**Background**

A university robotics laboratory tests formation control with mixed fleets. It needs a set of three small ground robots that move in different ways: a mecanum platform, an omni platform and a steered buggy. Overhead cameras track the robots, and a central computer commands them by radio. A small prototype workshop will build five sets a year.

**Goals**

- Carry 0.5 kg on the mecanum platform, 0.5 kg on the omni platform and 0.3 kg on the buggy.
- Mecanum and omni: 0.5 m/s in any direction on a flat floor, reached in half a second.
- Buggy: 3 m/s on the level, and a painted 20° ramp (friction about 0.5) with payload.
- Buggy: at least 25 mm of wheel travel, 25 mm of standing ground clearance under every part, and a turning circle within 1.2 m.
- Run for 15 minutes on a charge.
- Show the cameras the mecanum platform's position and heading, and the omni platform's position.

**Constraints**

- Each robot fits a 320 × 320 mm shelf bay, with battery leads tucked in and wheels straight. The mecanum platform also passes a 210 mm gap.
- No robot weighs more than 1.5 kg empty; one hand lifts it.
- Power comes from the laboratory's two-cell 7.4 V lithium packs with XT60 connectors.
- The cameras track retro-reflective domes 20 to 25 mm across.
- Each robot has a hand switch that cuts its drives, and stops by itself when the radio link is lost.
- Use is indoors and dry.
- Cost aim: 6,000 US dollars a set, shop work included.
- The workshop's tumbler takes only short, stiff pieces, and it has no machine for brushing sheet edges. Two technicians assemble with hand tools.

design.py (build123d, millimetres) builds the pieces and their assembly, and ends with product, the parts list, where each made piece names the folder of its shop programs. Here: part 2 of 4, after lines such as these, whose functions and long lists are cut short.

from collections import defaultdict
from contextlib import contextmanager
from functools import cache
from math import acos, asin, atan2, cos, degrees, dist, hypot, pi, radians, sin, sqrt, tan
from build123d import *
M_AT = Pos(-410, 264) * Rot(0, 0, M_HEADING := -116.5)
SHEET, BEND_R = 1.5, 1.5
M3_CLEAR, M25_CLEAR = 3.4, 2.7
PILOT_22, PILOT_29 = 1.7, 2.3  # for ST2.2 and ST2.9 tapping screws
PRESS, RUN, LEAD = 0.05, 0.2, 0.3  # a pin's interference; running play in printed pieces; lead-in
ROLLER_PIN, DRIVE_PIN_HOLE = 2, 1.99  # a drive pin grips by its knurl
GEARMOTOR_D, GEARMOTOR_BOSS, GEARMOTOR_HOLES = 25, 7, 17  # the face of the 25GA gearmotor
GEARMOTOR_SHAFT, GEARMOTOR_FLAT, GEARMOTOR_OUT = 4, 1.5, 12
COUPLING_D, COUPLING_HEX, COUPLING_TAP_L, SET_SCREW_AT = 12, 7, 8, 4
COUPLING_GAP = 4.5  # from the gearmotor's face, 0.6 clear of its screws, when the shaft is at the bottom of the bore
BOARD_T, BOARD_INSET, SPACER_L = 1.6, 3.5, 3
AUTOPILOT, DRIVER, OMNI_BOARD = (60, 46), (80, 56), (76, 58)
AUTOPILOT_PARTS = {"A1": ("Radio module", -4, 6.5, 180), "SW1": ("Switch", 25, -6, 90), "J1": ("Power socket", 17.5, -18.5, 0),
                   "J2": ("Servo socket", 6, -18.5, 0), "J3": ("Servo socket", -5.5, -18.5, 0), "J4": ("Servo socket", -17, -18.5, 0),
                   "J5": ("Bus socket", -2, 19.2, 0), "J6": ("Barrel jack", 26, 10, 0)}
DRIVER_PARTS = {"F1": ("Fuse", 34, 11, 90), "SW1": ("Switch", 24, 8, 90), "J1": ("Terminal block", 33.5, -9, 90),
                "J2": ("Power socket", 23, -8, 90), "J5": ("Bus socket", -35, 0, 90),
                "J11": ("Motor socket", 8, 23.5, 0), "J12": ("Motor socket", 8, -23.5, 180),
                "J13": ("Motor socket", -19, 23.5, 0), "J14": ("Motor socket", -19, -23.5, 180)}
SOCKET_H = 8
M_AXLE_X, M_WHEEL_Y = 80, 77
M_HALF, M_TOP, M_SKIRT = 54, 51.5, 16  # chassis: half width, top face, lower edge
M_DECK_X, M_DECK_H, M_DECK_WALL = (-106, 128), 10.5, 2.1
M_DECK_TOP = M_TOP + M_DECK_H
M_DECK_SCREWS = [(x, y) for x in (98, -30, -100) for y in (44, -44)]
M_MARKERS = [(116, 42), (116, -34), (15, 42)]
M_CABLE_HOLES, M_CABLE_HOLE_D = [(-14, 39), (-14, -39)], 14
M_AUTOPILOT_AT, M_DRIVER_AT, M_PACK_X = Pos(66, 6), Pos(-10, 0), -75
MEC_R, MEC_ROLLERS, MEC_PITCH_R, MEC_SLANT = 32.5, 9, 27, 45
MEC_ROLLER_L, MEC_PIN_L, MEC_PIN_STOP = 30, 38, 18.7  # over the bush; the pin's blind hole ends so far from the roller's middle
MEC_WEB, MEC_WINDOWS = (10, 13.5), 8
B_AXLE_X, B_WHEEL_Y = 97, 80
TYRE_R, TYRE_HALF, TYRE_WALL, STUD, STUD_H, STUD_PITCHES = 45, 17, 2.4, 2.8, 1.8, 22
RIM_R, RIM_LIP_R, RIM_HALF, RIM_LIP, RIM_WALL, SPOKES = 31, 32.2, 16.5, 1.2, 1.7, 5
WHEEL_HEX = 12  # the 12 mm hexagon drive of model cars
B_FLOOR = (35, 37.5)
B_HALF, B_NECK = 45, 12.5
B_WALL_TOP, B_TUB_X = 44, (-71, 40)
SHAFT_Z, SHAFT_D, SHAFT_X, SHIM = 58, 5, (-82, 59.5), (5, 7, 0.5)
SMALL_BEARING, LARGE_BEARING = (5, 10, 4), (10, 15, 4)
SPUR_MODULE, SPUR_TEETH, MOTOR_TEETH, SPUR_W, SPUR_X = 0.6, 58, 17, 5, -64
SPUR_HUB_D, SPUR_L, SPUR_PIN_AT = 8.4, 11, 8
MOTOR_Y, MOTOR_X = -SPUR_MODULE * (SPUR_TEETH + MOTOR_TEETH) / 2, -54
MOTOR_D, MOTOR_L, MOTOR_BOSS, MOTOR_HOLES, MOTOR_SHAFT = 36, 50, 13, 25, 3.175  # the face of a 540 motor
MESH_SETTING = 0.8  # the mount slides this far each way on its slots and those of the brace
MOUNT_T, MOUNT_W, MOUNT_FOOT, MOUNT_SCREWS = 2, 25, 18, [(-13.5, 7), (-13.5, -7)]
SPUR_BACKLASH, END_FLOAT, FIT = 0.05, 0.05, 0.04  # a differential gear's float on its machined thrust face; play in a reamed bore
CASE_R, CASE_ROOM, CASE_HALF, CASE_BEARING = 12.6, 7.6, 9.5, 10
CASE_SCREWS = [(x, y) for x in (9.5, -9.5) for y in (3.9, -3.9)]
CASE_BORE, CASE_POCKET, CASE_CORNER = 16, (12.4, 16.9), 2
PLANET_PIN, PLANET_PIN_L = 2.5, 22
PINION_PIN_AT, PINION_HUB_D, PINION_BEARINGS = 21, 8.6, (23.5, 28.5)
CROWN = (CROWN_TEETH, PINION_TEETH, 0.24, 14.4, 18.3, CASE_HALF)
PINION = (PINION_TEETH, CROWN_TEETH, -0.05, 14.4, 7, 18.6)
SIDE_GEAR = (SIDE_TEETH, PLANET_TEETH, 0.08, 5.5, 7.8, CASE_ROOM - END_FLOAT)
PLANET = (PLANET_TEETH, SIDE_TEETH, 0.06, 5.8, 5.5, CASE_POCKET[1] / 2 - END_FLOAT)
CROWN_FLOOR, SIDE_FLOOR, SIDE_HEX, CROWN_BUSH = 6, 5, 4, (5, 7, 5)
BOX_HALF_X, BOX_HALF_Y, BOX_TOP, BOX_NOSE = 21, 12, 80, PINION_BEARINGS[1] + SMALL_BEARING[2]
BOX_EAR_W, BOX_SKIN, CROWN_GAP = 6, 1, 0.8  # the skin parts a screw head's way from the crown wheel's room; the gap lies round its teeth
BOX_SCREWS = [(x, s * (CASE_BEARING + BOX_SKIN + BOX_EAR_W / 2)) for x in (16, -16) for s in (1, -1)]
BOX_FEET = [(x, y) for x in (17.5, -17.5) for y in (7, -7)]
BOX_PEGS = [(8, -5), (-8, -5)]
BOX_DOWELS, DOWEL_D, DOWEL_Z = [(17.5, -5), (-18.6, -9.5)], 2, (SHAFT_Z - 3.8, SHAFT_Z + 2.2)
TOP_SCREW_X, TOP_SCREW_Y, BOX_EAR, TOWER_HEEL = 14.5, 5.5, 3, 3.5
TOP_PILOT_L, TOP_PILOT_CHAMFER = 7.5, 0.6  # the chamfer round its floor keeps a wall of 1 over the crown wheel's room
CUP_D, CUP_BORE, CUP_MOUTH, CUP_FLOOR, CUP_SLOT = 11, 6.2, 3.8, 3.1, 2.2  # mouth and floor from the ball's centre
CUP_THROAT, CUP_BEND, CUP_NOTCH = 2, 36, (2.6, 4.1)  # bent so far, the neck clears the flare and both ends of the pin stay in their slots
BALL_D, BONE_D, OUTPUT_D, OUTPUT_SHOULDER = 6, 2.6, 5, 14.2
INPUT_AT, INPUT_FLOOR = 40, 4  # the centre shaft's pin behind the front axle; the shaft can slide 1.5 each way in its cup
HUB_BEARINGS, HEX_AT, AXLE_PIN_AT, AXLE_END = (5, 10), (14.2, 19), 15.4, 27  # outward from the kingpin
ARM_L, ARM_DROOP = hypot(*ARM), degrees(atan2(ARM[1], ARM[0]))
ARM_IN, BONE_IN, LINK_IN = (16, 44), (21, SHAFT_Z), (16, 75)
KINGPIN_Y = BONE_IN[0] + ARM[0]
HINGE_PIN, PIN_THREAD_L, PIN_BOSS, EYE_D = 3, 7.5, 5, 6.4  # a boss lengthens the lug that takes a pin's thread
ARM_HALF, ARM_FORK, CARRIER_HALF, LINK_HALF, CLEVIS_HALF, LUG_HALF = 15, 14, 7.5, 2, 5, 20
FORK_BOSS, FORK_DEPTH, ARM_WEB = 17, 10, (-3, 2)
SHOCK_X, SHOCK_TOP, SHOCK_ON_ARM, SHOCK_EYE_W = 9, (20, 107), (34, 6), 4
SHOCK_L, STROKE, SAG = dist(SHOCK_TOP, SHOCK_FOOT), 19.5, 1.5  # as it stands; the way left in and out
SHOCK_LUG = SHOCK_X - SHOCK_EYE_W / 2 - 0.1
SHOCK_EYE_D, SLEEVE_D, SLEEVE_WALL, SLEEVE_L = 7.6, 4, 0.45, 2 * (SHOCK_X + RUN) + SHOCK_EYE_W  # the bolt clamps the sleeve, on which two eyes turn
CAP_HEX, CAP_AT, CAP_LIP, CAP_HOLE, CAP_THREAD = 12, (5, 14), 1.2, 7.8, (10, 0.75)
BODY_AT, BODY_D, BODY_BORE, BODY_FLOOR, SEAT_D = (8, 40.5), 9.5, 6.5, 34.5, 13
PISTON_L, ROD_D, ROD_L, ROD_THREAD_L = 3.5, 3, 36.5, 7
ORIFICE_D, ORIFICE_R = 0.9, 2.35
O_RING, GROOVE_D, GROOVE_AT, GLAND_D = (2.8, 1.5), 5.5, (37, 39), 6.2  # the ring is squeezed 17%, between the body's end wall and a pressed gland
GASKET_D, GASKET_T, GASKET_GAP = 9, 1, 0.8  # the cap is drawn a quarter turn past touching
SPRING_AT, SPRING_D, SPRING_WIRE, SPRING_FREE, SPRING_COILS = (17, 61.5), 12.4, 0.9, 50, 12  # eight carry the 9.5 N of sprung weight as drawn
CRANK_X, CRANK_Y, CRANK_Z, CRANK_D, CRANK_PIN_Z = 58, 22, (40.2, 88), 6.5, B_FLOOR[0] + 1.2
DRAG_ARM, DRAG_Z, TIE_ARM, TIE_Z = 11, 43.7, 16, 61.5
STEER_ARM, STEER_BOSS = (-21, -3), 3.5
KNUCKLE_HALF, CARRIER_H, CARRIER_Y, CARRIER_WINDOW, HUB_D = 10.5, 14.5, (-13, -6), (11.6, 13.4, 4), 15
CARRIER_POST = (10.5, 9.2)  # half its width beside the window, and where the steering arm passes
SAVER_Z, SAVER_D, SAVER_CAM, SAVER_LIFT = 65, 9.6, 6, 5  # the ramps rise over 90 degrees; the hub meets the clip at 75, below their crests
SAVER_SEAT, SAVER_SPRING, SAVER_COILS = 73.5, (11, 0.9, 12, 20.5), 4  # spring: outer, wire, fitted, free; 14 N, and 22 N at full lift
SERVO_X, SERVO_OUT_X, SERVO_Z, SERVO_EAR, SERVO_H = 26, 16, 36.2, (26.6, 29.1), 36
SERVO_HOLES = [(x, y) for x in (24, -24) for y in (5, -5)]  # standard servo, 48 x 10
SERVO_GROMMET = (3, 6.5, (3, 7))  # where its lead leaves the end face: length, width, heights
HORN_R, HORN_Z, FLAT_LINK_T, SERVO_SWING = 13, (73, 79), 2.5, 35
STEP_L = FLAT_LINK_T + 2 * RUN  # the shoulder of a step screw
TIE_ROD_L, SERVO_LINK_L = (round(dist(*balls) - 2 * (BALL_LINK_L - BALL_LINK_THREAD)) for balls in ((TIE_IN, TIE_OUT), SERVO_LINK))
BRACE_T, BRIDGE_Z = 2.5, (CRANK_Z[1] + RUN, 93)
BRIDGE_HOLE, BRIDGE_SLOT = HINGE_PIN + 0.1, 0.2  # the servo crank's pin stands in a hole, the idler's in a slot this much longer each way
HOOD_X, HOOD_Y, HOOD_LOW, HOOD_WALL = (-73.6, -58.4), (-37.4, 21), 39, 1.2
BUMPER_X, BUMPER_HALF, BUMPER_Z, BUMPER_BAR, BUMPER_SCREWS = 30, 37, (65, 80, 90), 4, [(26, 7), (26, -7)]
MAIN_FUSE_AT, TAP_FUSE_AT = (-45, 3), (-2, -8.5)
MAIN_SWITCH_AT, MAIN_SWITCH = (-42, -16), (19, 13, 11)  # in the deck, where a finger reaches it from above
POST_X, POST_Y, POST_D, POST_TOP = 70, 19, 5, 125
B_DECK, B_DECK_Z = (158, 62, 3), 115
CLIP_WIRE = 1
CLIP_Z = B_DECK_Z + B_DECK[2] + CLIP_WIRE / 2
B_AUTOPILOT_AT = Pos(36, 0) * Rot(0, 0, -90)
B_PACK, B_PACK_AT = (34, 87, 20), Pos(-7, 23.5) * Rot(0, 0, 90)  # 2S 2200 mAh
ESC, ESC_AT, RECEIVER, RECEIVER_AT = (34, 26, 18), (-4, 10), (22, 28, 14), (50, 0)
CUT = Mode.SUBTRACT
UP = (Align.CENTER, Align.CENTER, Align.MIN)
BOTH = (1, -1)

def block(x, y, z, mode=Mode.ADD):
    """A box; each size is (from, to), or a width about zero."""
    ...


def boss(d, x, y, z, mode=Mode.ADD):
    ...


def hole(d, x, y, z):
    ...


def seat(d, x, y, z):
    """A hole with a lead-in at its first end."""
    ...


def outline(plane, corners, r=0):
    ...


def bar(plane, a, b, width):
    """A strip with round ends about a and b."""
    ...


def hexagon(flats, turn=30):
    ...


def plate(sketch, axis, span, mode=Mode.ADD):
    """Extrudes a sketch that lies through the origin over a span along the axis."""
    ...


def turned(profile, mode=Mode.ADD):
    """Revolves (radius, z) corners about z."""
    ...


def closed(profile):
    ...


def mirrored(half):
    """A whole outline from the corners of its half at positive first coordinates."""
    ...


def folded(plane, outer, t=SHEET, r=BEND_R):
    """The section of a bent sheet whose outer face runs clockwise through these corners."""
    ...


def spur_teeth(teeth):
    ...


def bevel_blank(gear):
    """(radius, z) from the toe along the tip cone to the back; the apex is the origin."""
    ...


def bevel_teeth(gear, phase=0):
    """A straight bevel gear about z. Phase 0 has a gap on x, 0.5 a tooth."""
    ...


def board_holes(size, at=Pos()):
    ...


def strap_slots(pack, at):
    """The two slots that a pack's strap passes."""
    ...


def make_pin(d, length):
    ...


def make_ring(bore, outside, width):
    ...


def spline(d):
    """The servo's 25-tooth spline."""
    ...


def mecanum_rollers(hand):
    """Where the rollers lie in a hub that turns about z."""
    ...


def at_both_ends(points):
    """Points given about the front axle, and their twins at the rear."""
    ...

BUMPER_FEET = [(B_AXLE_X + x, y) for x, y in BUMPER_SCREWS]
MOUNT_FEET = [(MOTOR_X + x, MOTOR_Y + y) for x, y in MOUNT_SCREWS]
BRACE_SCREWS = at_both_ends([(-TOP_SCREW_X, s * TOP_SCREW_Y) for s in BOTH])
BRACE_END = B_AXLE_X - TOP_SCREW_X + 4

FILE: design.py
def make_buggy_chassis():
    """A shallow tub."""
    (under, top), (back, front) = B_FLOOR, B_TUB_X
    half = [(-B_AXLE_X - BOX_HALF_X - 1, B_NECK), (back - 5, B_NECK), (back, B_HALF), (front, B_HALF), (CRANK_X + 6, CRANK_Y + 5),
            (B_AXLE_X - BOX_HALF_X - 2, B_NECK), (B_AXLE_X + BUMPER_X + 1, B_NECK)]
    with BuildPart() as chassis:
        plate(outline(Plane.XY, [*half, *((x, -y) for x, y in reversed(half))], 3), Axis.Z, B_FLOOR)
        for s in BOTH:
            plate(outline(Plane.XZ, [(back + 3, top), (front - 2, top), (front - 8, B_WALL_TOP), (back + 9, B_WALL_TOP)]), Axis.Y, (s * (B_HALF - 2), s * B_HALF))
            boss(8, CRANK_X, s * CRANK_Y, (top, CRANK_Z[0] - RUN))
            seat(HINGE_PIN - PRESS, CRANK_X, s * CRANK_Y, (CRANK_Z[0] - RUN, CRANK_PIN_Z))
            block((SERVO_X + 20.3 * s, SERVO_X + 27.3 * s), (-CRANK_Y - 9, -CRANK_Y + 9), (top, SERVO_Z + SERVO_EAR[0]))
            end = B_PACK_AT.position.X + s * (B_PACK[1] / 2 + 0.5)
            block((end, end + 2 * s), (8, 38), (top, B_WALL_TOP))
        post = (SERVO_X - 27.3, SERVO_X - 20.3)  # the rear one stands on its inner leg, and the servo's lead leaves under it
        block(post, (-CRANK_Y, 13 - CRANK_Y), (top, SERVO_Z + SERVO_EAR[0]))
        block(post, (-CRANK_Y - 9, 4 - CRANK_Y), (top, B_WALL_TOP + SERVO_GROMMET[2][1] + 1), CUT)
        block((-52, 52), (2.5, 4.2), (top, B_WALL_TOP + 4))  # spine
        block((HOOD_X[1] + HOOD_WALL + 0.5, MOTOR_X - 1), (-8.6, 7), (top, SHAFT_Z - SPUR_HUB_D / 2 - 1))  # keeps fingers off the spur gear, below its hub
        block((SERVO_X - 20.3, SERVO_X + 20.3), (-CRANK_Y - 10.3, -CRANK_Y + 10.3), B_FLOOR, CUT)
        for x, y in SERVO_HOLES:
            seat(PILOT_29, SERVO_X + x, y - CRANK_Y, (SERVO_Z + SERVO_EAR[0], SERVO_Z + SERVO_EAR[0] - 8))
        plate(strap_slots(B_PACK, B_PACK_AT), Axis.Z, B_FLOOR, CUT)
        for x, y in at_both_ends(BOX_PEGS):
            seat(3 + RUN, x, y, (top, under))
        for feet, d, head in ((at_both_ends(BOX_FEET) + BUMPER_FEET, 3.1, 5.5), (MOUNT_FEET, M3_CLEAR, 6.72)):
            with Locations(*(Pos(x, y, under) * Rot(180, 0, 0) for x, y in feet)):
                CounterSinkHole(d / 2, head / 2, top - under, 90)
    return chassis.part


def make_top_brace():
    """Ties the gearboxes and the head of the motor mount together, bridges the steering posts, hoods the spur gears and carries the speed controller"""
    level = (BOX_TOP, BOX_TOP + BRACE_T)
    with BuildPart() as brace:
        with BuildSketch(Plane.XY.offset(BOX_TOP)):
            RectangleRounded(2 * BRACE_END, 19, 3)
            add(outline(Plane.XY, [(3 - BRACE_END, 0), (HOOD_X[0] - 2, HOOD_Y[0]), (MOTOR_X - 2, HOOD_Y[0]), (MOTOR_X + 22, 0)], 2))
            with Locations(ESC_AT):
                RectangleRounded(ESC[0] + 2, ESC[1] + 2, 3)
            with Locations(TAP_FUSE_AT):
                RectangleRounded(20, 9, 2)
            with Locations(*BRACE_SCREWS):
                Circle(1.6, mode=CUT)
        extrude(amount=BRACE_T)
        block((-52, 72), 2.4, (BOX_TOP - 5, BOX_TOP))
        for inset, mode in ((0, Mode.ADD), (HOOD_WALL, CUT)):
            right, left, top = HOOD_Y[0] + inset, HOOD_Y[1] - inset, BOX_TOP + HOOD_WALL - inset
            arch = [(right, HOOD_LOW), (right, top), (left - 10, top), (left, top - 10), (left, HOOD_LOW)]
            plate(outline(Plane.YZ, arch), Axis.X, (HOOD_X[0] + inset, HOOD_X[1]), mode)
        block(HOOD_X, 16, (HOOD_LOW, SHAFT_Z + 8), CUT)  # over the gearbox's nose
        block(HOOD_X, (HOOD_Y[0], 0), (HOOD_LOW, HOOD_LOW + 7), CUT)  # over the motor mount's nuts
        front = [(5, HOOD_LOW), (HOOD_Y[1], HOOD_LOW), (HOOD_Y[1], BOX_TOP - 9), (HOOD_Y[1] - 10, BOX_TOP + 1), (-9, BOX_TOP + 1), (-9, SHAFT_Z + 5), (5, SHAFT_Z + 5)]
        plate(outline(Plane.YZ, front), Axis.X, (HOOD_X[1], HOOD_X[1] + HOOD_WALL))
        plate(Pos(MOTOR_X, MOTOR_Y) * mount_slots(), Axis.Z, level, CUT)
        block((CRANK_X - 4, CRANK_X + 4), 19, (level[1], BRIDGE_Z[0]))
        plate(bar(Plane.XY, (CRANK_X, -CRANK_Y), (CRANK_X, CRANK_Y), 8), Axis.Z, BRIDGE_Z)
        socket = (BRIDGE_Z[0], BRIDGE_Z[1] - 1.4)
        seat(BRIDGE_HOLE, CRANK_X, -CRANK_Y, socket)
        plate(bar(Plane.XY, (CRANK_X, CRANK_Y - BRIDGE_SLOT), (CRANK_X, CRANK_Y + BRIDGE_SLOT), BRIDGE_HOLE), Axis.Z, socket, CUT)
        chamfer(brace.edges(Select.LAST).group_by(Axis.Z)[0], LEAD)
    return brace.part


@cache
def make_gearbox():
    """Base and cap as one, about the axle's middle on the floor. They are dowelled, and their bearing seats bored, as a pair"""
    wall_y = CASE_BEARING + LARGE_BEARING[2] + 1.3
    with BuildPart() as box:
        plate(outline(Plane.XZ, mirrored([(BOX_HALF_X, B_FLOOR[1]), (BOX_HALF_X, BOX_TOP - 8), (BOX_HALF_X - 3, BOX_TOP)])), Axis.Y, 2 * BOX_HALF_Y)
        boss(19, 0, (-wall_y, wall_y), SHAFT_Z)
        boss(15, (-BOX_NOSE, 0), 0, SHAFT_Z)
        for x, y in BOX_SCREWS:
            plate(bar(Plane.XY, (x, 0), (x, y), BOX_EAR_W), Axis.Z, (SHAFT_Z - 8, SHAFT_Z + BOX_EAR))
            hole(BOX_EAR_W, x, y, (SHAFT_Z + BOX_EAR, BOX_TOP))
            hole(3.1, x, y, (SHAFT_Z, BOX_TOP))
            hole(PILOT_29, x, y, (SHAFT_Z - 7.2, SHAFT_Z))
        hole(2 * CASE_R + 2, 0, (-CASE_BEARING, CASE_BEARING), SHAFT_Z)
        hole(2 * (CROWN[4] + CROWN_GAP), 0, (2.5, CASE_BEARING), SHAFT_Z)
        hole(LARGE_BEARING[1], 0, (1.2 - wall_y, wall_y - 1.2), SHAFT_Z)
        hole(13, 0, (-wall_y, wall_y), SHAFT_Z)
        hole(14.6, (-19.3, 0), 0, SHAFT_Z)
        hole(SMALL_BEARING[1], (-PINION_BEARINGS[0] - SMALL_BEARING[2], 0), 0, SHAFT_Z)
        hole(SMALL_BEARING[1], (-BOX_NOSE, 0.1 - PINION_BEARINGS[1]), 0, SHAFT_Z)
        hole(8, (-BOX_NOSE, 0), 0, SHAFT_Z)
    return box.part


def make_gearbox_base():
    y, z = ARM_IN
    with BuildPart() as base:
        add(make_gearbox())
        split(bisect_by=Plane.XY.offset(SHAFT_Z), keep=Keep.BOTTOM)
        for s in BOTH:
            for end in BOTH:
                plate(bar(Plane.YZ, (s * (BOX_HALF_Y - 1), z), (s * y, z), 7), Axis.X, (end * (ARM_HALF + RUN), end * LUG_HALF))
            boss(EYE_D, (LUG_HALF, LUG_HALF + PIN_BOSS), s * y, z)
            seat(HINGE_PIN, (LUG_HALF + PIN_BOSS, -LUG_HALF), s * y, z)
        for x, y in BOX_FEET:
            hole(PILOT_29, x, y, (B_FLOOR[1], B_FLOOR[1] + 7.6))
        for x, y in BOX_DOWELS:
            seat(DOWEL_D - PRESS, x, y, (SHAFT_Z, DOWEL_Z[0]))
        for x, y in BOX_PEGS:
            boss(3, x, y, (B_FLOOR[1] - 1.5, B_FLOOR[1]))
        chamfer(base.edges().group_by(Axis.Z)[0], LEAD)
    return base.part


def make_gearbox_cap():
    y, z = LINK_IN
    with BuildPart() as cap:
        add(make_gearbox())
        split(bisect_by=Plane.XY.offset(SHAFT_Z))
        for s in BOTH:
            for end in BOTH:
                cheek = (end * (LINK_HALF + RUN), end * CLEVIS_HALF)
                block(cheek, (s * BOX_HALF_Y, s * y), (z - EYE_D / 2, z + EYE_D / 2))
                boss(EYE_D, cheek, s * y, z)
                seat(PILOT_29, end * TOP_SCREW_X, s * TOP_SCREW_Y, (BOX_TOP, BOX_TOP - TOP_PILOT_L))
            boss(EYE_D, (CLEVIS_HALF, CLEVIS_HALF + PIN_BOSS), s * y, z)
            seat(HINGE_PIN, (CLEVIS_HALF + PIN_BOSS, -CLEVIS_HALF), s * y, z)
        floors = cap.faces().filter_by(Plane.XY).filter_by(lambda f: abs(f.center().Z - BOX_TOP + TOP_PILOT_L) < 0.01)
        chamfer(floors.edges(), TOP_PILOT_CHAMFER)
        for at in BOX_DOWELS:
            seat(DOWEL_D, *at, (SHAFT_Z, DOWEL_Z[1] + RUN))
    return cap.part


def make_shock_tower():
    """A cross-braced frame with the shocks' ears and the two deck posts. Foot and heel are screwed down on either side of the shocks."""
    y, z = SHOCK_TOP
    rail, post_x, sole, toe = z - 4, POST_X - B_AXLE_X, BOX_TOP + BRACE_T, TOP_SCREW_X + 3.5
    with BuildPart() as tower:
        block((BRACE_END - B_AXLE_X + 0.5, toe), 2 * BOX_HALF_Y, (BOX_TOP, sole))
        block((-toe, 0), 2 * BOX_HALF_Y, (sole, sole + TOWER_HEEL))  # the heel lies on the brace
        plate(bar(Plane.YZ, (-13, rail), (13, rail), 3.5), Axis.X, 4)
        plate(bar(Plane.XY, (post_x, -POST_Y), (post_x, POST_Y), 7), Axis.Z, (rail - 1.75, rail + 1.75))
        for s in BOTH:
            plate(outline(Plane.YZ, [(7.5 * s, BOX_TOP), (12 * s, BOX_TOP), (15 * s, z - 10), ((y + 2) * s, z - 2), ((y - 2) * s, z + 2.5), (9 * s, rail)]), Axis.X, 4)
            plate(bar(Plane.YZ, (-8 * s, BOX_TOP + 3), (10 * s, rail - 2), 2.4), Axis.X, 3)
            plate(outline(Plane.XZ, [(0, sole), (toe, sole), (0, rail - 4)]), Axis.Y, (9 * s, 11 * s))
            block((post_x, 0), (8.5 * s, 12.5 * s), (rail - 1.75, rail + 1.75))
            plate(outline(Plane.XZ, [(0, sole), (2 - toe, sole), (post_x, rail - 1), (0, rail - 1)]), Axis.Y, (9 * s, 11 * s))  # bracket under the deck
            boss(7.5, (-SHOCK_LUG, SHOCK_LUG), s * y, z)
            seat(SLEEVE_D + 0.1, (SHOCK_LUG, -SHOCK_LUG), s * y, z)
            for end in BOTH:
                hole(3.2, end * TOP_SCREW_X, s * TOP_SCREW_Y, (BOX_TOP, sole + TOWER_HEEL))
            boss(POST_D, post_x, s * POST_Y, (rail, POST_TOP))
            boss(POST_D + 3, post_x, s * POST_Y, (B_DECK_Z - 1.5, B_DECK_Z))
        chamfer(tower.edges().group_by(Axis.Z)[-1], 1)
        hole(CLIP_WIRE + RUN, post_x, (-POST_Y - POST_D, POST_Y + POST_D), CLIP_Z)
    return tower.part


def make_bumper():
    low, high, hoop = BUMPER_Z
    front, back = Plane.YZ.offset(BUMPER_X), BOX_HALF_X + 0.1
    with BuildPart() as bumper:
        plate(outline(Plane.YZ, mirrored([(B_NECK, B_FLOOR[1]), (16, low - 8), (16, high)])), Axis.X, (BUMPER_X - 1.5, BUMPER_X + 1))
        block((back, BUMPER_X), 2 * B_NECK - 1, (B_FLOOR[1], B_FLOOR[1] + 9))
        with Locations((BUMPER_X + 1, 0, (low + high) / 2 - 4.5)), GridLocations(0, 4, 7, 1):
            Box(1.2, 2, high - low + 3)
        frame = [(10, low), (BUMPER_HALF - 2, low), (BUMPER_HALF, high), (-BUMPER_HALF, high), (2 - BUMPER_HALF, low), (-10, low)]
        for corners in (frame, mirrored([(14.5, high), (12.5, hoop)])):
            with BuildLine(front) as line:
                FilletPolyline(*corners, radius=4)
            path = Wire(line.line.edges())
            with BuildSketch(Plane(path @ 0, z_dir=path % 0)):
                Circle(BUMPER_BAR / 2 - (0 if corners is frame else 0.2))
            sweep(path=path)
        for s in BOTH:
            boss(2.6, BUMPER_X, s * (BUMPER_HALF - 10), (low, high))
            block((back, BUMPER_X), (9.5 * s, 11.5 * s), (B_FLOOR[1] + 8, high))  # leads a knock into the gearbox
        for z in (low, high):  # webs behind the bars
            web = [(back, -BOX_HALF_Y), (BUMPER_X, 6 - BUMPER_HALF), (BUMPER_X, BUMPER_HALF - 6), (back, BOX_HALF_Y)]
            plate(outline(Plane.XY, web), Axis.Z, (z - 1.25, z + 1.25))
        for x, y in BUMPER_SCREWS:
            seat(PILOT_29, x, y, (B_FLOOR[1], B_FLOOR[1] + 7.8))
    return bumper.part


def buggy_deck_blank():
    with BuildSketch() as blank:
        RectangleRounded(*B_DECK[:2], 3)
        with GridLocations(2 * POST_X, 2 * POST_Y, 2, 2):
            Circle((POST_D + LEAD) / 2, mode=CUT)
        with Locations(MAIN_SWITCH_AT):
            Rectangle(MAIN_SWITCH[0] + RUN, MAIN_SWITCH[1] + RUN, mode=CUT)
    return blank.sketch


def make_buggy_deck():
    with BuildPart() as deck:
        extrude(buggy_deck_blank(), B_DECK[2])
        for x, y in board_holes(AUTOPILOT, B_AUTOPILOT_AT):
            hole(M25_CLEAR, x, y, (0, B_DECK[2]))
    return deck.part


# ---------------------------------------------------------------- buggy: drive line
def mount_slots():
    with BuildSketch() as slots:
        with Locations(*MOUNT_SCREWS):
            SlotCenterToCenter(2 * MESH_SETTING, M3_CLEAR, rotation=90)
    return slots.sketch


MOUNT_H = BOX_TOP - B_FLOOR[1]


def make_motor_mount():
    """A channel between chassis and brace, which hold it to the rear gearbox below and above the mesh. Its origin lies under the motor's face."""
    axis_z = SHAFT_Z - B_FLOOR[1]
    with BuildPart() as mount:
        plate(folded(Plane.XZ, [(-MOUNT_FOOT, MOUNT_H), (0, MOUNT_H), (0, 0), (-MOUNT_FOOT, 0)], MOUNT_T, MOUNT_T), Axis.Y, MOUNT_W)
        hole(MOTOR_BOSS + 0.1, (-MOUNT_T, 0), 0, axis_z)
        for s in BOTH:
            hole(M3_CLEAR, (-MOUNT_T, 0), 0, axis_z + s * MOTOR_HOLES / 2)
        plate(mount_slots(), Axis.Z, (0, MOUNT_T), CUT)
        for x, y in MOUNT_SCREWS:
            hole(PILOT_29, x, y, (MOUNT_H - MOUNT_T, MOUNT_H))
    return mount.part


def make_motor_pinion():
    with BuildPart() as pinion:
        plate(spur_teeth(MOTOR_TEETH), Axis.Z, (0, SPUR_W))
        boss(SPUR_HUB_D, 0, 0, (SPUR_W, SPUR_L))
        hole(MOTOR_SHAFT, 0, 0, (0, SPUR_L))
        hole(2.5, (0, SPUR_HUB_D), 0, SPUR_PIN_AT)
    return pinion.part


def make_spur_gear():
    with BuildPart() as gear:
        plate(spur_teeth(SPUR_TEETH), Axis.Z, (0, SPUR_W))
        boss(SPUR_HUB_D, 0, 0, (SPUR_W, SPUR_L))
        seat(SHAFT_D + 0.03, 0, 0, (SPUR_L, 0))
        hole(2, (-SPUR_HUB_D, SPUR_HUB_D), 0, SPUR_PIN_AT)
    return gear.part


SHAFT_PINS = (PINION_PIN_AT - B_AXLE_X, SPUR_X + SPUR_PIN_AT, B_AXLE_X - INPUT_AT)


def make_centre_shaft():
    with BuildPart() as shaft:
        boss(SHAFT_D, 0, 0, SHAFT_X)
        chamfer(shaft.edges().filter_by(GeomType.CIRCLE), LEAD)
        for z in SHAFT_PINS:
            hole(DRIVE_PIN_HOLE, (-SHAFT_D, SHAFT_D), 0, z)
    return shaft.part


PINION_HUB = [(PINION_HUB_D / 2, PINION[-1]), (PINION_HUB_D / 2, PINION_BEARINGS[0] - 0.4), (3.2, PINION_BEARINGS[0] - 0.4), (3.2, PINION_BEARINGS[0])]


def make_bevel_pinion():
    with BuildPart() as pinion:
        add(bevel_teeth(PINION))
        turned(closed(PINION_HUB))
        seat(SHAFT_D + 0.02, 0, 0, (PINION_BEARINGS[0], 0))
        hole(2, (-PINION_HUB_D, PINION_HUB_D), 0, PINION_PIN_AT)
    return pinion.part


JOURNAL_R, JOURNAL_END = (LARGE_BEARING[0] - 0.02) / 2, CASE_BEARING + LARGE_BEARING[2]
JOURNAL = [(JOURNAL_R + 0.7, CASE_HALF), (JOURNAL_R + 0.7, CASE_BEARING), (JOURNAL_R, CASE_BEARING), (JOURNAL_R, JOURNAL_END - LEAD), (JOURNAL_R - LEAD, JOURNAL_END)]


def case_journal(s, bore, depth):
    turned(closed([(r, s * z) for r, z in JOURNAL]))
    seat(bore, 0, 0, (s * JOURNAL_END, s * (JOURNAL_END - depth)))


CROWN_RECESS = [(CROWN[3], bevel_blank(CROWN)[0][1] - 1), (CROWN[3], CROWN_FLOOR), (CASE_R + FIT / 2, CROWN_FLOOR), (CASE_R + FIT / 2, CASE_ROOM)]

def make_crown_wheel():
    """It is the differential's lid too, centred on the case's rim."""
    with BuildPart() as crown:
        add(bevel_teeth(CROWN, 0.5))
        turned(closed(CROWN_RECESS), CUT)
        case_journal(1, *CROWN_BUSH[1:])
        hole(OUTPUT_D + 0.5, 0, 0, (0, JOURNAL_END))
        with Locations(*((x, y, CASE_HALF) for x, y in CASE_SCREWS)):
            CounterSinkHole(1.2, 1.9, CASE_HALF - CASE_ROOM, 90)
    return crown.part


def make_differential_case():
    with BuildPart() as case:
        boss(2 * CASE_R, 0, 0, (-CASE_HALF, CASE_ROOM))
        chamfer(case.edges().filter_by(GeomType.CIRCLE), LEAD)
        with BuildSketch():
            Circle(CASE_BORE / 2)
            RectangleRounded(*CASE_POCKET, CASE_CORNER)
        extrude(amount=CASE_ROOM, both=True, mode=CUT)
        case_journal(-1, OUTPUT_D, JOURNAL_END)
        seat(PLANET_PIN - PRESS, 0, (CASE_R, -PLANET_PIN_L / 2), 0)
        hole(PILOT_22, 0, (0, -CASE_R), 0)  # for the punch that drives the pin out
        for x, y in CASE_SCREWS:
            hole(PILOT_22, x, y, (-1, CASE_ROOM))
    return case.part


def make_side_gear():
    """It is pressed on its output cup's hexagon, down to the shoulder."""
    with BuildPart() as gear:
        add(bevel_teeth(SIDE_GEAR, 0.5))
        hole(2 * SIDE_GEAR[3], 0, 0, (0, SIDE_FLOOR))
        seat(SIDE_HEX, 0, 0, (SIDE_GEAR[-1], 0))
        plate(hexagon(SIDE_HEX, 0), Axis.Z, (0, CASE_ROOM), CUT)
    return gear.part


PLANET_HEEL = 1.3  # a chamfer that clears the corners of the case's pocket


def make_planet_gear():
    *_, toe, outside, back = PLANET
    with BuildPart() as gear:
        add(bevel_teeth(PLANET))
        turned([(outside - PLANET_HEEL, back), (outside + 1, back), (outside + 1, back - PLANET_HEEL - 1)], CUT)
        seat(PLANET_PIN + FIT, 0, 0, (toe, back))
    return gear.part


# Cups: the ball's centre at the origin, the stem along z
OUTPUT_BACK, OUTPUT_STOP, OUTPUT_END = (BONE_IN[0] - y for y in (OUTPUT_SHOULDER, SIDE_GEAR[-1], SIDE_FLOOR - LEAD))
OUTPUT_R, OUTPUT_HEX = (OUTPUT_D - FIT) / 2, SIDE_HEX + 0.03
OUTPUT_PROFILE = [(CUP_D / 2, -CUP_MOUTH), (CUP_D / 2, OUTPUT_BACK), (OUTPUT_R, OUTPUT_BACK), (OUTPUT_R, OUTPUT_END - 0.8), (OUTPUT_R - 0.8, OUTPUT_END)]
INPUT_BACK, INPUT_END = INPUT_AT - BOX_NOSE, INPUT_AT - B_AXLE_X - SHAFT_X[0]
INPUT_PROFILE = [(CUP_D / 2, -CUP_MOUTH), (CUP_D / 2, INPUT_BACK - 1), (3.2, INPUT_BACK - 1), (3.2, INPUT_BACK), (SHAFT_D / 2, INPUT_BACK),
                 (SHAFT_D / 2, INPUT_END - LEAD), (SHAFT_D / 2 - LEAD, INPUT_END)]
AXLE_PROFILE = [(CUP_D / 2, -CUP_MOUTH), (CUP_D / 2, HUB_BEARINGS[0] - LEAD), (3.2, HUB_BEARINGS[0] - LEAD), (3.2, HUB_BEARINGS[0]), (2.5, HUB_BEARINGS[0]),
                (2.5, HEX_AT[1] - 0.8), (2, HEX_AT[1] - LEAD), (2, AXLE_END - 0.5), (1.5, AXLE_END)]
BALL_SOCKET = [(CUP_BORE / 2 + (CUP_MOUTH - CUP_THROAT) * tan(radians(CUP_BEND)), -CUP_MOUTH), (CUP_BORE / 2, -CUP_THROAT), (CUP_BORE / 2, CUP_FLOOR)]
INPUT_R = (SHAFT_D + 0.05) / 2
SHAFT_SOCKET = [(INPUT_R + 0.5, -CUP_MOUTH), (INPUT_R, 0.5 - CUP_MOUTH), (INPUT_R, INPUT_FLOOR)]


def slotted_cup(profile, socket):
    turned(closed(profile))
    turned(closed(socket), CUT)
    block(CUP_D + 1, CUP_SLOT, (-CUP_MOUTH, socket[-1][1]), CUT)
    if socket is BALL_SOCKET:
        for s in BOTH:
            plate(bar(Plane.XY, (s * CUP_NOTCH[0], 0), (s * CUP_D, 0), CUP_SLOT), Axis.Z, (0, CUP_NOTCH[1]), CUT)


def make_output_cup():
    with BuildPart() as cup:
        slotted_cup(OUTPUT_PROFILE, BALL_SOCKET)
        with BuildSketch(Plane.XY.offset(OUTPUT_STOP)):
            Circle(OUTPUT_D)
            add(hexagon(OUTPUT_HEX, 0), mode=CUT)
        extrude(amount=OUTPUT_END - OUTPUT_STOP, mode=CUT)
    return cup.part


def make_input_cup():
    """The front pinion's own shaft. The centre shaft slides in it, so each gearbox alone sets its mesh."""
    with BuildPart() as cup:
        slotted_cup(INPUT_PROFILE, SHAFT_SOCKET)
        hole(DRIVE_PIN_HOLE, (-CUP_D, CUP_D), 0, INPUT_AT - PINION_PIN_AT)
    return cup.part


def make_wheel_axle():
    with BuildPart() as axle:
        slotted_cup(AXLE_PROFILE, BALL_SOCKET)
        hole(2, (-CUP_D, CUP_D), 0, AXLE_PIN_AT)
    return axle.part


BALL_FLAT = 2.5


def make_half_shaft():
    with BuildPart() as shaft:
        with Locations((0, 0, 0), (0, 0, ARM_L)):
            Sphere(BALL_D / 2, rotation=(0, 0, 90))
        boss(BONE_D, 0, 0, (0, ARM_L))
        block(BALL_D + 1, BALL_D + 1, (-BALL_FLAT, ARM_L + BALL_FLAT), Mode.INTERSECT)
        for z in (0, ARM_L):
            hole(DRIVE_PIN_HOLE, (-BALL_D, BALL_D), 0, z)
    return shaft.part


def make_wheel_hex():
    with BuildPart() as drive:
        plate(hexagon(WHEEL_HEX), Axis.Z, (HEX_AT[0] + LEAD, HEX_AT[1]))
        chamfer(drive.edges().group_by(Axis.Z)[-1], LEAD)
        boss(7, 0, 0, HEX_AT)
        hole(SHAFT_D + 0.1, 0, 0, HEX_AT)
        block(10.2, 2.1, (HEX_AT[0], AXLE_PIN_AT + 1), CUT)
    return drive.part


# ---------------------------------------------------------------- buggy: wheels
RIM_WEB = (KINGPIN_Y + HEX_AT[1] - B_WHEEL_Y, KINGPIN_Y + HEX_AT[1] - B_WHEEL_Y + 2)


def make_rim():
    inside, bead = RIM_R - RIM_WALL, RIM_HALF - RIM_LIP
    with BuildPart() as spoke:
        for s in BOTH:
            plate(bar(Plane.XY, (6.5, 3.6 * s), (inside - 0.2, 1.1 * s), 2), Axis.Z, (RIM_WEB[0], RIM_HALF - 1))
        turned([(0, RIM_HALF - 3), (inside + 2, RIM_HALF - 1.2), (inside + 2, RIM_HALF), (0, RIM_HALF)], CUT)
    with BuildPart() as rim:
        half = [(inside, RIM_HALF - 0.8), (inside + 0.8, RIM_HALF), (RIM_LIP_R - 0.4, RIM_HALF), (RIM_LIP_R, RIM_HALF - 0.4), (RIM_LIP_R, bead), (RIM_R, bead)]
        turned([*half, *((r, -z) for r, z in reversed(half))])
        turned(closed([(8.7, RIM_WEB[0] - 4), (8.7, RIM_WEB[1]), (7, RIM_HALF - 2.3)]))
        with PolarLocations(0, SPOKES):
            add(spoke.part)
        plate(hexagon(WHEEL_HEX + RUN), Axis.Z, (0, RIM_WEB[0]), CUT)
        hole(4.3, 0, 0, RIM_WEB)
        hole(11.4, 0, 0, (RIM_WEB[1], RIM_HALF))
    return rim.part


CROWN_R, SHOULDER_Z = 45, 11.5  # the tread's radius across the tyre, and where the shoulder begins


def tyre_section(inset=0):
    """The carcass from the rim outward; with inset, the room in it."""
    top, bead = TYRE_R - STUD_H - inset, RIM_HALF - RIM_LIP - inset
    shoulder = (top - CROWN_R + sqrt(CROWN_R**2 - (SHOULDER_Z - inset / 3) ** 2), SHOULDER_Z - inset / 3)
    flank = [shoulder, (RIM_R + 5.5 - inset / 5, TYRE_HALF - 0.6 - inset), (RIM_LIP_R, bead)]
    with BuildSketch(Plane.XZ) as section:
        with BuildLine():
            ThreePointArc((shoulder[0], -shoulder[1]), (top, 0), shoulder)
            for s in BOTH:
                ThreePointArc(*((r, s * z) for r, z in flank))
            Polyline((RIM_LIP_R, bead), (RIM_R - inset, bead), (RIM_R - inset, -bead), (RIM_LIP_R, -bead))
        make_face()
    return section.sketch


def make_tyre():
    crown = Pos(TYRE_R - STUD_H - CROWN_R, 0, 0)
    rows = [Rot(0, 0, k % 2 * 180 / STUD_PITCHES) * crown * Rot(0, 4 * k, 0) * Pos(CROWN_R, 0, 0) for k in range(-3, 4)]
    rows += [Pos(TYRE_R - 4, 0, s * (SHOULDER_Z + 1.3)) * Rot(0, -30 * s, 0) for s in BOTH]
    with BuildPart() as tyre:
        revolve(tyre_section(), Axis.Z)
        with PolarLocations(0, STUD_PITCHES), Locations(*(row * Rot(0, 90, 0) * Pos(0, 0, -0.8) for row in rows)):
            Box(STUD, STUD, STUD_H + 0.8, align=UP)
        revolve(tyre_section(TYRE_WALL), Axis.Z, mode=CUT)
    return tyre.part


# ---------------------------------------------------------------- buggy: suspension
def make_lower_arm():
    """Its inner pivot is the x axis, and it reaches along y."""
    along, up = SHOCK_ON_ARM
    with BuildPart() as arm:
        plate(outline(Plane.XY, mirrored([(ARM_HALF, 0), (ARM_FORK, ARM_L - FORK_DEPTH), (ARM_FORK, ARM_L)])), Axis.Z, ARM_WEB)
        for window in ([(-10, 6), (7, 6), (-8.5, 23)], [(10.5, 8.5), (8.5, 27), (-6.5, 27)]):
            plate(outline(Plane.XY, window, 1.2), Axis.Z, ARM_WEB, CUT)
        boss(7, (-ARM_HALF, ARM_HALF), 0, 0)
        boss(EYE_D, (-ARM_FORK, FORK_BOSS), ARM_L, 0)
        prong = [(ARM_L - FORK_DEPTH - 2, 2), (ARM_L - FORK_DEPTH - 0.5, 3), (ARM_L, 3)]
        plate(outline(Plane.YZ, [*prong, *((y, -z) for y, z in reversed(prong))]), Axis.X, 2 * ARM_FORK)
        plate(outline(Plane.XY, mirrored([(CARRIER_HALF + RUN, ARM_L - FORK_DEPTH), (CARRIER_HALF + RUN, ARM_L + 6)]), 1.2), Axis.Z, 8, CUT)
        plate(outline(Plane.YZ, [(along - 5, 0), (along + 5, 0), (along + 2.8, up), (along - 2.8, up)]), Axis.X, 2 * SHOCK_LUG)
        boss(7, (-SHOCK_LUG, SHOCK_LUG), along, up)
        seat(HINGE_PIN + RUN, (ARM_HALF, -ARM_HALF), 0, 0)
        seat(SLEEVE_D + 0.1, (SHOCK_LUG, -SHOCK_LUG), along, up)
        seat(HINGE_PIN, (FORK_BOSS, -ARM_FORK), ARM_L, 0)
    return arm.part


def make_upper_link():
    with BuildPart() as link:
        boss(3.6, 0, (0, ARM_L), 0)
        for y in (0, ARM_L):
            boss(EYE_D, (-LINK_HALF, LINK_HALF), y, 0)
            seat(HINGE_PIN + RUN, (LINK_HALF, -LINK_HALF), y, 0)
    return link.part


# Hub pieces: the outer ball's centre at the origin, the axle along y
HUB_LOW, HUB_HIGH = ((p[0] - BONE_IN[0], p[1] - BONE_IN[1]) for p in (ARM_IN, LINK_IN))


def hub_frame():
    """What carrier and upright share: a frame round the half shaft, the arm's boss and the link's clevis."""
    back, front = CARRIER_Y
    side = [(CARRIER_HALF, -CARRIER_H), (CARRIER_HALF, -7.8), (CARRIER_POST[0], -6), (CARRIER_POST[0], 9), (CARRIER_HALF, CARRIER_H)]
    plate(outline(Plane.XZ, mirrored(side)), Axis.Y, CARRIER_Y)
    plate(outline(Plane.XY, mirrored([(CARRIER_POST[0], back), (CARRIER_POST[0], front - 3), (CARRIER_POST[1], front)])), Axis.Z, 2 * CARRIER_H, Mode.INTERSECT)
    with BuildSketch(Plane.XZ) as window:
        RectangleRounded(*CARRIER_WINDOW)
    plate(window.sketch, Axis.Y, CARRIER_Y, CUT)
    for s in BOTH:
        plate(outline(Plane.XY, mirrored([(CARRIER_HALF, -9), (CARRIER_HALF, -3), (2.5, 3.8)])), Axis.Z, (s * (KNUCKLE_HALF + RUN), s * CARRIER_H))
    boss(EYE_D, (-CARRIER_HALF, CARRIER_HALF), *HUB_LOW)
    boss(EYE_D, (-CLEVIS_HALF, CLEVIS_HALF + PIN_BOSS), *HUB_HIGH)
    cheek = [(back, CARRIER_H - 1), (HUB_HIGH[0] + 2, CARRIER_H - 1), (HUB_HIGH[0] + 2, HUB_HIGH[1]), (HUB_HIGH[0] - 2, HUB_HIGH[1] + 2.4), (back, CARRIER_H)]
    plate(outline(Plane.YZ, cheek), Axis.X, (-CLEVIS_HALF, CARRIER_HALF))
    floor = HUB_HIGH[1] - EYE_D / 2 - RUN
    plate(outline(Plane.YZ, [(back, floor - 2), (HUB_HIGH[0], floor), (HUB_HIGH[0], 22), (back, 22)]), Axis.X, 2 * (LINK_HALF + RUN), CUT)
    hole(EYE_D + 2 * RUN, (-LINK_HALF - RUN, LINK_HALF + RUN), *HUB_HIGH)
    for s in BOTH:
        seat(HINGE_PIN + RUN, (s * CARRIER_HALF, 0), *HUB_LOW)
    seat(HINGE_PIN, (CLEVIS_HALF + PIN_BOSS, -CLEVIS_HALF), *HUB_HIGH)


def hub_bores():
    inner, outer = HUB_BEARINGS
    _, d, width = SMALL_BEARING
    hole(CUP_D + 0.8, 0, (-4, inner), 0)
    seat(d - PRESS, 0, (inner, inner + width), 0)
    seat(d - PRESS, 0, (outer + width, outer), 0)
    hole(8.2, 0, (inner, outer), 0)


HUB_BARREL = (-2, HUB_BEARINGS[1] + SMALL_BEARING[2])


def make_hub_carrier():
    with BuildPart() as carrier:
        hub_frame()
        for s in BOTH:
            under_head = s * (KNUCKLE_HALF + STEP_L - RUN)
            hole(5.7, 0, 0, (under_head, s * 2 * CARRIER_H))
            seat(HINGE_PIN + RUN, 0, 0, (under_head, 0))
    return carrier.part


def make_knuckle():
    """The same piece left and right, turned over."""
    with BuildPart() as knuckle:
        boss(HUB_D, 0, HUB_BARREL, 0)
        boss(6.4, 0, 0, (-KNUCKLE_HALF, KNUCKLE_HALF))
        plate(bar(Plane.XY, (-6, 6), STEER_ARM, 5), Axis.Z, 5)
        boss(6, *STEER_ARM, (-STEER_BOSS, STEER_BOSS))
        hub_bores()
        hole(PILOT_22, *STEER_ARM, (-STEER_BOSS, STEER_BOSS))
        for s in BOTH:
            hole(PILOT_22, 0, 0, (s * KNUCKLE_HALF, 0))
    return knuckle.part


def make_rear_upright():
    with BuildPart() as upright:
        hub_frame()
        boss(HUB_D, 0, HUB_BARREL, 0)
        block(6, (HUB_BARREL[0], 3), 2 * (KNUCKLE_HALF + 1))
        hub_bores()
    return upright.part


# Shock pieces: the upper eye at the origin, z toward the foot
def make_shock_eye():
    lip = CAP_AT[0] + CAP_LIP
    with BuildPart() as eye:
        boss(SHOCK_EYE_D, (-SHOCK_EYE_W / 2, SHOCK_EYE_W / 2), 0, 0)
        boss(CAP_HOLE - 0.1, 0, 0, (-SHOCK_EYE_D, SHOCK_EYE_D), Mode.INTERSECT)  # it passes through the cap
        block(SHOCK_EYE_W, 5, (0, CAP_AT[0]))
        turned(closed([(3, CAP_AT[0] - 0.8), (CAP_HOLE / 2 - 0.1, CAP_AT[0]), (CAP_HOLE / 2 - 0.1, lip), (GASKET_D / 2, lip), (GASKET_D / 2, BODY_AT[0] - GASKET_GAP)]))
        seat(SLEEVE_D + RUN, (SHOCK_EYE_W / 2, -SHOCK_EYE_W / 2), 0, 0)
    return eye.part


def make_shock_gasket():
    with BuildPart() as gasket:
        Cylinder(GASKET_D / 2, GASKET_T, align=UP)
    return gasket.part


CAP_THREAD_AT = 8.5


def make_shock_cap():
    d, pitch = CAP_THREAD
    with BuildPart() as cap:
        plate(hexagon(CAP_HEX, 0), Axis.Z, CAP_AT)
        hole(CAP_HOLE, 0, 0, CAP_AT)
        hole(d - pitch, 0, 0, (CAP_AT[0] + CAP_LIP, CAP_AT[1]))
        hole(d, 0, 0, (CAP_THREAD_AT, CAP_AT[1]))
    return cap.part


BODY_NECK = [(4.4, BODY_AT[0]), (4.4, 9.6), (CAP_THREAD[0] / 2, 10.2), (CAP_THREAD[0] / 2, SPRING_AT[0] - 1.5), (SEAT_D / 2, SPRING_AT[0] - 1.5)]
BODY_BARREL = [(SEAT_D / 2, SPRING_AT[0]), (BODY_D / 2, SPRING_AT[0]), (BODY_D / 2, BODY_AT[1] - 0.6), (BODY_D / 2 - 0.6, BODY_AT[1])]


def make_shock_body():
    with BuildPart() as body:
        turned(closed(BODY_NECK + BODY_BARREL))
        seat(BODY_BORE, 0, 0, (BODY_AT[0], BODY_FLOOR))
        hole(ROD_D + 0.1, 0, 0, BODY_AT)
        hole(GLAND_D, 0, 0, (BODY_FLOOR, GROOVE_AT[0]))
        hole(GROOVE_D, 0, 0, GROOVE_AT)
    return body.part


def make_shock_gland():
    """The inner wall of the O-ring's groove, the rod's second guide and the piston's stop."""
    return make_ring(ROD_D + 0.1, GLAND_D + 0.03, GROOVE_AT[0] - BODY_FLOOR)


def make_shock_sleeve():
    return make_ring(SLEEVE_D - 2 * SLEEVE_WALL, SLEEVE_D, SLEEVE_L)


def make_shock_piston():
    """With 150 cSt oil its orifices give 11 N s/m, half of critical. The body is filled to two thirds; the air takes the rod's volume."""
    with BuildPart() as piston:
        add(make_ring(ROD_D, BODY_BORE - 0.1, PISTON_L))
        for s in BOTH:
            hole(ORIFICE_D, s * ORIFICE_R, 0, (0, PISTON_L))
    return piston.part


def make_shock_rod():
    return make_pin(ROD_D, ROD_L)


FOOT_TOP, ROD_END = BODY_AT[1] + STROKE, BODY_FLOOR - SAG - PISTON_L + ROD_L
FOOT_END = round(SHOCK_L + 3.5, 1)
FOOT_GUIDE = [(BODY_D / 2 - LEAD, FOOT_TOP), (BODY_D / 2 + LEAD, SPRING_AT[1]), (SEAT_D / 2, SPRING_AT[1])]
FOOT_SHANK = [(SEAT_D / 2, SPRING_AT[1] + 1.2), (SHOCK_EYE_D / 2, SPRING_AT[1] + 2.4), (SHOCK_EYE_D / 2, FOOT_END - 2.3), (SHOCK_EYE_D / 2 - 2.3, FOOT_END)]


def make_shock_foot():
    with BuildPart() as foot:
        turned(closed(FOOT_GUIDE + FOOT_SHANK))
        for s in BOTH:
            block((s * SHOCK_EYE_W / 2, s * EYE_D), 2 * EYE_D, (ROD_END, FOOT_END), CUT)
        hole(SLEEVE_D + 0.1, (SHOCK_EYE_W, -SHOCK_EYE_W), 0, SHOCK_L)
        hole(ROD_D, 0, 0, (FOOT_TOP, ROD_END))
        hole(2.5, 0, 0, (FOOT_TOP, SHOCK_L))
    return foot.part


def make_shock_spring():
    return make_ring(SPRING_D - 2 * SPRING_WIRE, SPRING_D, SPRING_AT[1] - SPRING_AT[0])


# ---------------------------------------------------------------- buggy: steering
def bellcrank():
    boss(CRANK_D, 0, 0, CRANK_Z)
    boss(CRANK_D + 1.5, 0, 0, (DRAG_Z, TIE_Z))
    for reach, level in ((DRAG_ARM, (DRAG_Z, DRAG_Z + 5)), (TIE_ARM, (TIE_Z - 7, TIE_Z))):
        plate(bar(Plane.XY, (0, 0), (reach, 0), 5.6), Axis.Z, level)
        hole(PILOT_22, reach, 0, level)


def saver_cam():
    """Two lobes with their crests on x: four helical ramps that fill the whole face."""
    with BuildPart() as cam:
        tops = {turn: SAVER_Z + SAVER_CAM * (1 - turn / 90) for turn in range(0, 91, 15)}
        inner, outer, under = CRANK_D / 2 - 0.5, SAVER_D / 2 + 0.4, SAVER_Z - 1
        loft([outline(Plane.XZ.rotated((0, 0, turn)), [(inner, under), (outer, under), (outer, top), (inner, top)]) for turn, top in tops.items()])
        mirror(about=Plane.XZ)
        mirror(about=Plane.YZ)
    return cam.part


def make_idler_crank():
    with BuildPart() as crank:
        bellcrank()
        seat(HINGE_PIN + RUN, 0, 0, CRANK_Z)
    return crank.part


SAVER_CLIP_Z = SAVER_SEAT + SAVER_SPRING[2]


def make_servo_crank():
    """The saver arm rides up its 43 degree ramps from 0.15 N m, and takes 0.23 when twisted from lock to lock; the spring brings it back."""
    with BuildPart() as crank:
        add(saver_cam())
        boss(SAVER_D, 0, 0, (TIE_Z, SAVER_Z + SAVER_CAM - LEAD), Mode.INTERSECT)
        turned(closed([(CRANK_D / 2 + 0.75, TIE_Z), (SAVER_D / 2, SAVER_Z - 1)]))
        bellcrank()
        turned([(2.5, SAVER_CLIP_Z), (4, SAVER_CLIP_Z), (4, SAVER_CLIP_Z + 0.75), (2.5, SAVER_CLIP_Z + 0.75)], CUT)  # DIN 6799 size 5
        seat(HINGE_PIN + RUN, 0, 0, CRANK_Z)
    return crank.part


def make_saver_arm():
    """Its hub runs on up inside the spring, so that the link pulls within the hub's length."""
    level, hub_top = (SAVER_SEAT - 5, SAVER_SEAT), SAVER_CLIP_Z - SAVER_LIFT
    with BuildPart() as arm:
        boss(SAVER_D, 0, 0, (SAVER_Z + LEAD, SAVER_SEAT))
        boss(SAVER_SPRING[0] + 0.4, 0, 0, (SAVER_SEAT - 2, SAVER_SEAT))
        boss(CRANK_D + 2.2, 0, 0, (SAVER_SEAT, hub_top))
        plate(bar(Plane.XY, (0, 0), (0, -HORN_R), 5.6), Axis.Z, level)
        add(saver_cam(), mode=CUT)
        hole(CRANK_D + RUN, 0, 0, (SAVER_Z, hub_top))
        hole(PILOT_22, 0, -HORN_R, level)
    return arm.part


def make_saver_spring():
    outer, wire, fitted, _ = SAVER_SPRING
    return make_ring(outer - 2 * wire, outer, fitted)


def make_servo_horn():
    with BuildPart() as horn:
        boss(9.5, 0, 0, HORN_Z)
        plate(bar(Plane.XY, (0, 0), (0, -HORN_R), 6), Axis.Z, HORN_Z)
        plate(spline(6), Axis.Z, (HORN_Z[0], SERVO_Z + SERVO_H + 4), CUT)
        hole(3.2, 0, 0, HORN_Z)
        hole(PILOT_22, 0, -HORN_R, HORN_Z)
    return horn.part


def make_drag_link():
    with BuildPart() as link:
        plate(bar(Plane.XY, (0, 0), (2 * CRANK_Y, 0), 6), Axis.Z, (0, FLAT_LINK_T))
        for x in (0, 2 * CRANK_Y):
            hole(3 + RUN, x, 0, (0, FLAT_LINK_T))
    return link.part


def make_servo_link():
    return make_pin(3, SERVO_LINK_L)


def make_tie_rod():
    return make_pin(3, TIE_ROD_L)


# ---------------------------------------------------------------- where each copy goes, in the order of assembly
PLACES, BODIES = defaultdict(list), defaultdict(list, frame=[])
ORDER, JOINS, JOINTS, LOOPS, COUPLES, STOPS, SPRINGS, DRIVES, CABLES, BESIDE, TYRES = ([] for _ in range(11))
BENCHES = [ORDER]
X, Y, Z = Vector(1, 0, 0), Vector(0, 1, 0), Vector(0, 0, 1)
Z_TO_X, Z_TO_Y, OVER, ABOUT = Rot(0, 90, 0), Rot(-90, 0, 0), Rot(180, 0, 0), Rot(0, 0, 180)


def point(frame, *xyz):
    return [round(c, 4) for c in (frame * Pos(*xyz or (0, 0, 0))).position]


def heading(frame, way):
    return [round(c, 7) for c in (frame * Pos(way)).position - frame.position]


def copy_of(piece, place, body="frame"):
    PLACES[piece].append(place)
    name = f"{piece}-{len(PLACES[piece])}"
    BODIES[body].append(name)
    return name


def step(names, frame, way, travel):
    """way: the side that the copies come from, in that frame; or a list of moves outward from their place."""
    if not BENCHES[-1]:
        BENCHES[-1].append({"put": names})
    elif isinstance(way, list):
        BENCHES[-1].append({"put": names, "path": [heading(frame, move) for move in way]})
    else:
        BENCHES[-1].append({"put": names, "from": heading(frame, way), "travel": travel})


def put(piece, place, body="frame", way=Z, travel=30, **joins):
    name = copy_of(piece, place, body)
    step([name], place, way, travel)
    JOINS.extend([name, other, how] for how, other in joins.items())
    return name


def put_unit(parts, place, way=Z, travel=30):
    names = [copy_of(piece, place, body) for piece, body in parts]
    step(names, place, way, travel)
    return names


@contextmanager
def aside(name, frame, way=Z, travel=60):
    """What is put meanwhile is built on its own, and then fitted as one."""
    BENCHES.append([])
    yield
    steps = BENCHES.pop()
    ORDER.append({"group": name, "steps": steps})
    step(["@" + name], frame, way, travel)


def joint(name, on, frame, way=Z, kind="hinge", **more):
    """A joint has the name of the body that it moves."""
    JOINTS.append({"name": name, "type": kind, "on": on, "moves": name, "at": point(frame), "axis": heading(frame, way), **more})
    return name


def loop(first, second, frame, way=Z, **more):
    LOOPS.append({"between": [first, second], "at": point(frame), "axis": heading(frame, way), **more})


def cable(frame, d, colour, *points):
    spots = [Vector(p) for p in points]
    legs = [(b - a).normalized() for a, b in zip(spots, spots[1:])]
    ways = [(a + b).normalized() for a, b in zip(legs[:1] + legs, legs + legs[-1:])]
    CABLES.append({"d": d, "finish": f"{colour} rubber", "through": [["frame", point(frame, p), heading(frame, w)] for p, w in zip(spots, ways)]})


def put_bearing(size, place, housing, shaft, way=Z):
    return put_unit([(f"{size} bearing outer ring", housing), (f"{size} bearing inner ring", shaft)], place, way)


def put_board(piece, size, parts, frame, screw, nut_at=None):
    """Stands a board on spacers on the face at the frame's origin."""
    holes = [frame * Pos(x, y) for x, y in board_holes(size)]
    top = frame * Pos(0, 0, SPACER_L + BOARD_T)
    for at in holes:
        put("Spacer", at)
    with aside(f"{piece.lower()} {len(PLACES[piece]) + 1}", frame):
        board = put(piece, frame * Pos(0, 0, SPACER_L))
        for part, x, y, turn in parts.values():
            put(part, top * Pos(x, y) * Rot(0, 0, turn), solder=board)
    for at in holes:
        put(screw, at * Pos(0, 0, SPACER_L + BOARD_T))
        if nut_at:
            put("Lock nut M2.5", at * Pos(0, 0, nut_at) * OVER, travel=6)


def socket_top(parts, reference, at, level, rise=6):
    """The first two points of a lead that leaves a socket upward."""
    _, x, y, _ = parts[reference]
    return [(at * Pos(x, y, level + SPACER_L + BOARD_T + SOCKET_H + up)).position for up in (0, rise)]


def put_pack(pack, strap, place):
    cells, band = put(pack, place), copy_of(strap, place)
    BENCHES[-1].append({"put": [band], "in_place": "threaded"})
    JOINS.append([band, cells, "tie"])  # closed by hook and loop


def put_wheel_drive(wheel, face, can, encoder, coupling, rated, way):
    """face: the gearmotor's face, with z along its shaft."""
    head, *_, shaft = put_unit([(f"{can} gearhead", "frame"), (f"{can} motor can", "frame"), (encoder, "frame"), (f"{can} gearmotor shaft", wheel)], face, way)
    for s in BOTH:
        put("Screw M3x5", face * Pos(s * GEARMOTOR_HOLES / 2, 0, SHEET))
    put(coupling, face * Pos(0, 0, COUPLING_GAP), wheel)
    put("Set screw M3x4", face * Pos(GEARMOTOR_FLAT + 4, 0, COUPLING_GAP + SET_SCREW_AT) * Z_TO_X, wheel, travel=10)
    DRIVES.append({"joint": wheel, "by": [head, shaft], "rated": rated, "peak": 0.17, "speed": 1740})  # peak: at the bridge's 1.1 A limit


def lay_out_mecanum():
    with aside("mecanum platform", M_AT):
        chassis = put("Mecanum chassis", M_AT)
        BESIDE.append(chassis)
        for at in M_CABLE_HOLES:
            put("Grommet", M_AT * Pos(*at, M_TOP), snap=chassis)
        for end, fore in (("front", 1), ("rear", -1)):
            for side, s in (("left", 1), ("right", -1)):
                axle = M_AT * Pos(fore * M_AXLE_X, 0, MEC_R) * Rot(0, 0, 90 - 90 * s) * Z_TO_Y
                hub = axle * Pos(0, 0, M_WHEEL_Y) * Rot(0, 0, 90)
                wheel = joint(f"M {end} {side} wheel", "frame", hub, s * Z)
                put_wheel_drive(wheel, axle * Pos(0, 0, M_HALF - SHEET), "Short", "Encoder", "Mecanum coupling", 0.06, [-12.5 * Z, 40 * Y])
                with aside(wheel, hub):
                    frame = put("Left mecanum hub" if fore * s > 0 else "Right mecanum hub", hub, wheel)
                    for k, place in enumerate(mecanum_rollers(fore * s), 1):
                        roller = joint(f"M {end} {side} roller {k}", wheel, hub * place)
                        with aside(roller, hub * place, X, 20):
                            core = put("Roller core", hub * place * Pos(0, 0, -MEC_ROLLER_L / 2), roller)
                            put("Mecanum roller", hub * place, roller, glue=core)
                        put("Knurled pin 2x38", hub * place * Pos(0, 0, MEC_PIN_STOP) * OVER, wheel, travel=45, press=frame)
                put("Screw M3x8", hub * Pos(0, 0, MEC_WEB[1]), wheel)
        top = M_AT * Pos(0, 0, M_DECK_TOP)
        with aside("mecanum deck", M_AT):
            put("Mecanum deck", M_AT * Pos(0, 0, M_TOP))
            for x, y in M_MARKERS:
                put("Marker", top * Pos(x, y))
                put("Tapping screw 2.9x9.5", top * Pos(x, y, -M_DECK_WALL) * OVER)
            put_board("Autopilot board", AUTOPILOT, AUTOPILOT_PARTS, top * M_AUTOPILOT_AT, "Tapping screw 2.2x9.5")
            put_board("Driver board", DRIVER, DRIVER_PARTS, top * M_DRIVER_AT, "Tapping screw 2.2x9.5")
            put_pack("Small pack", "Mecanum strap", top * Pos(M_PACK_X, 0))
        for x, y in M_DECK_SCREWS:
            put("Screw M3x18", top * Pos(x, y))
            put("Lock nut M3", M_AT * Pos(x, y, M_TOP - SHEET) * OVER, travel=40)
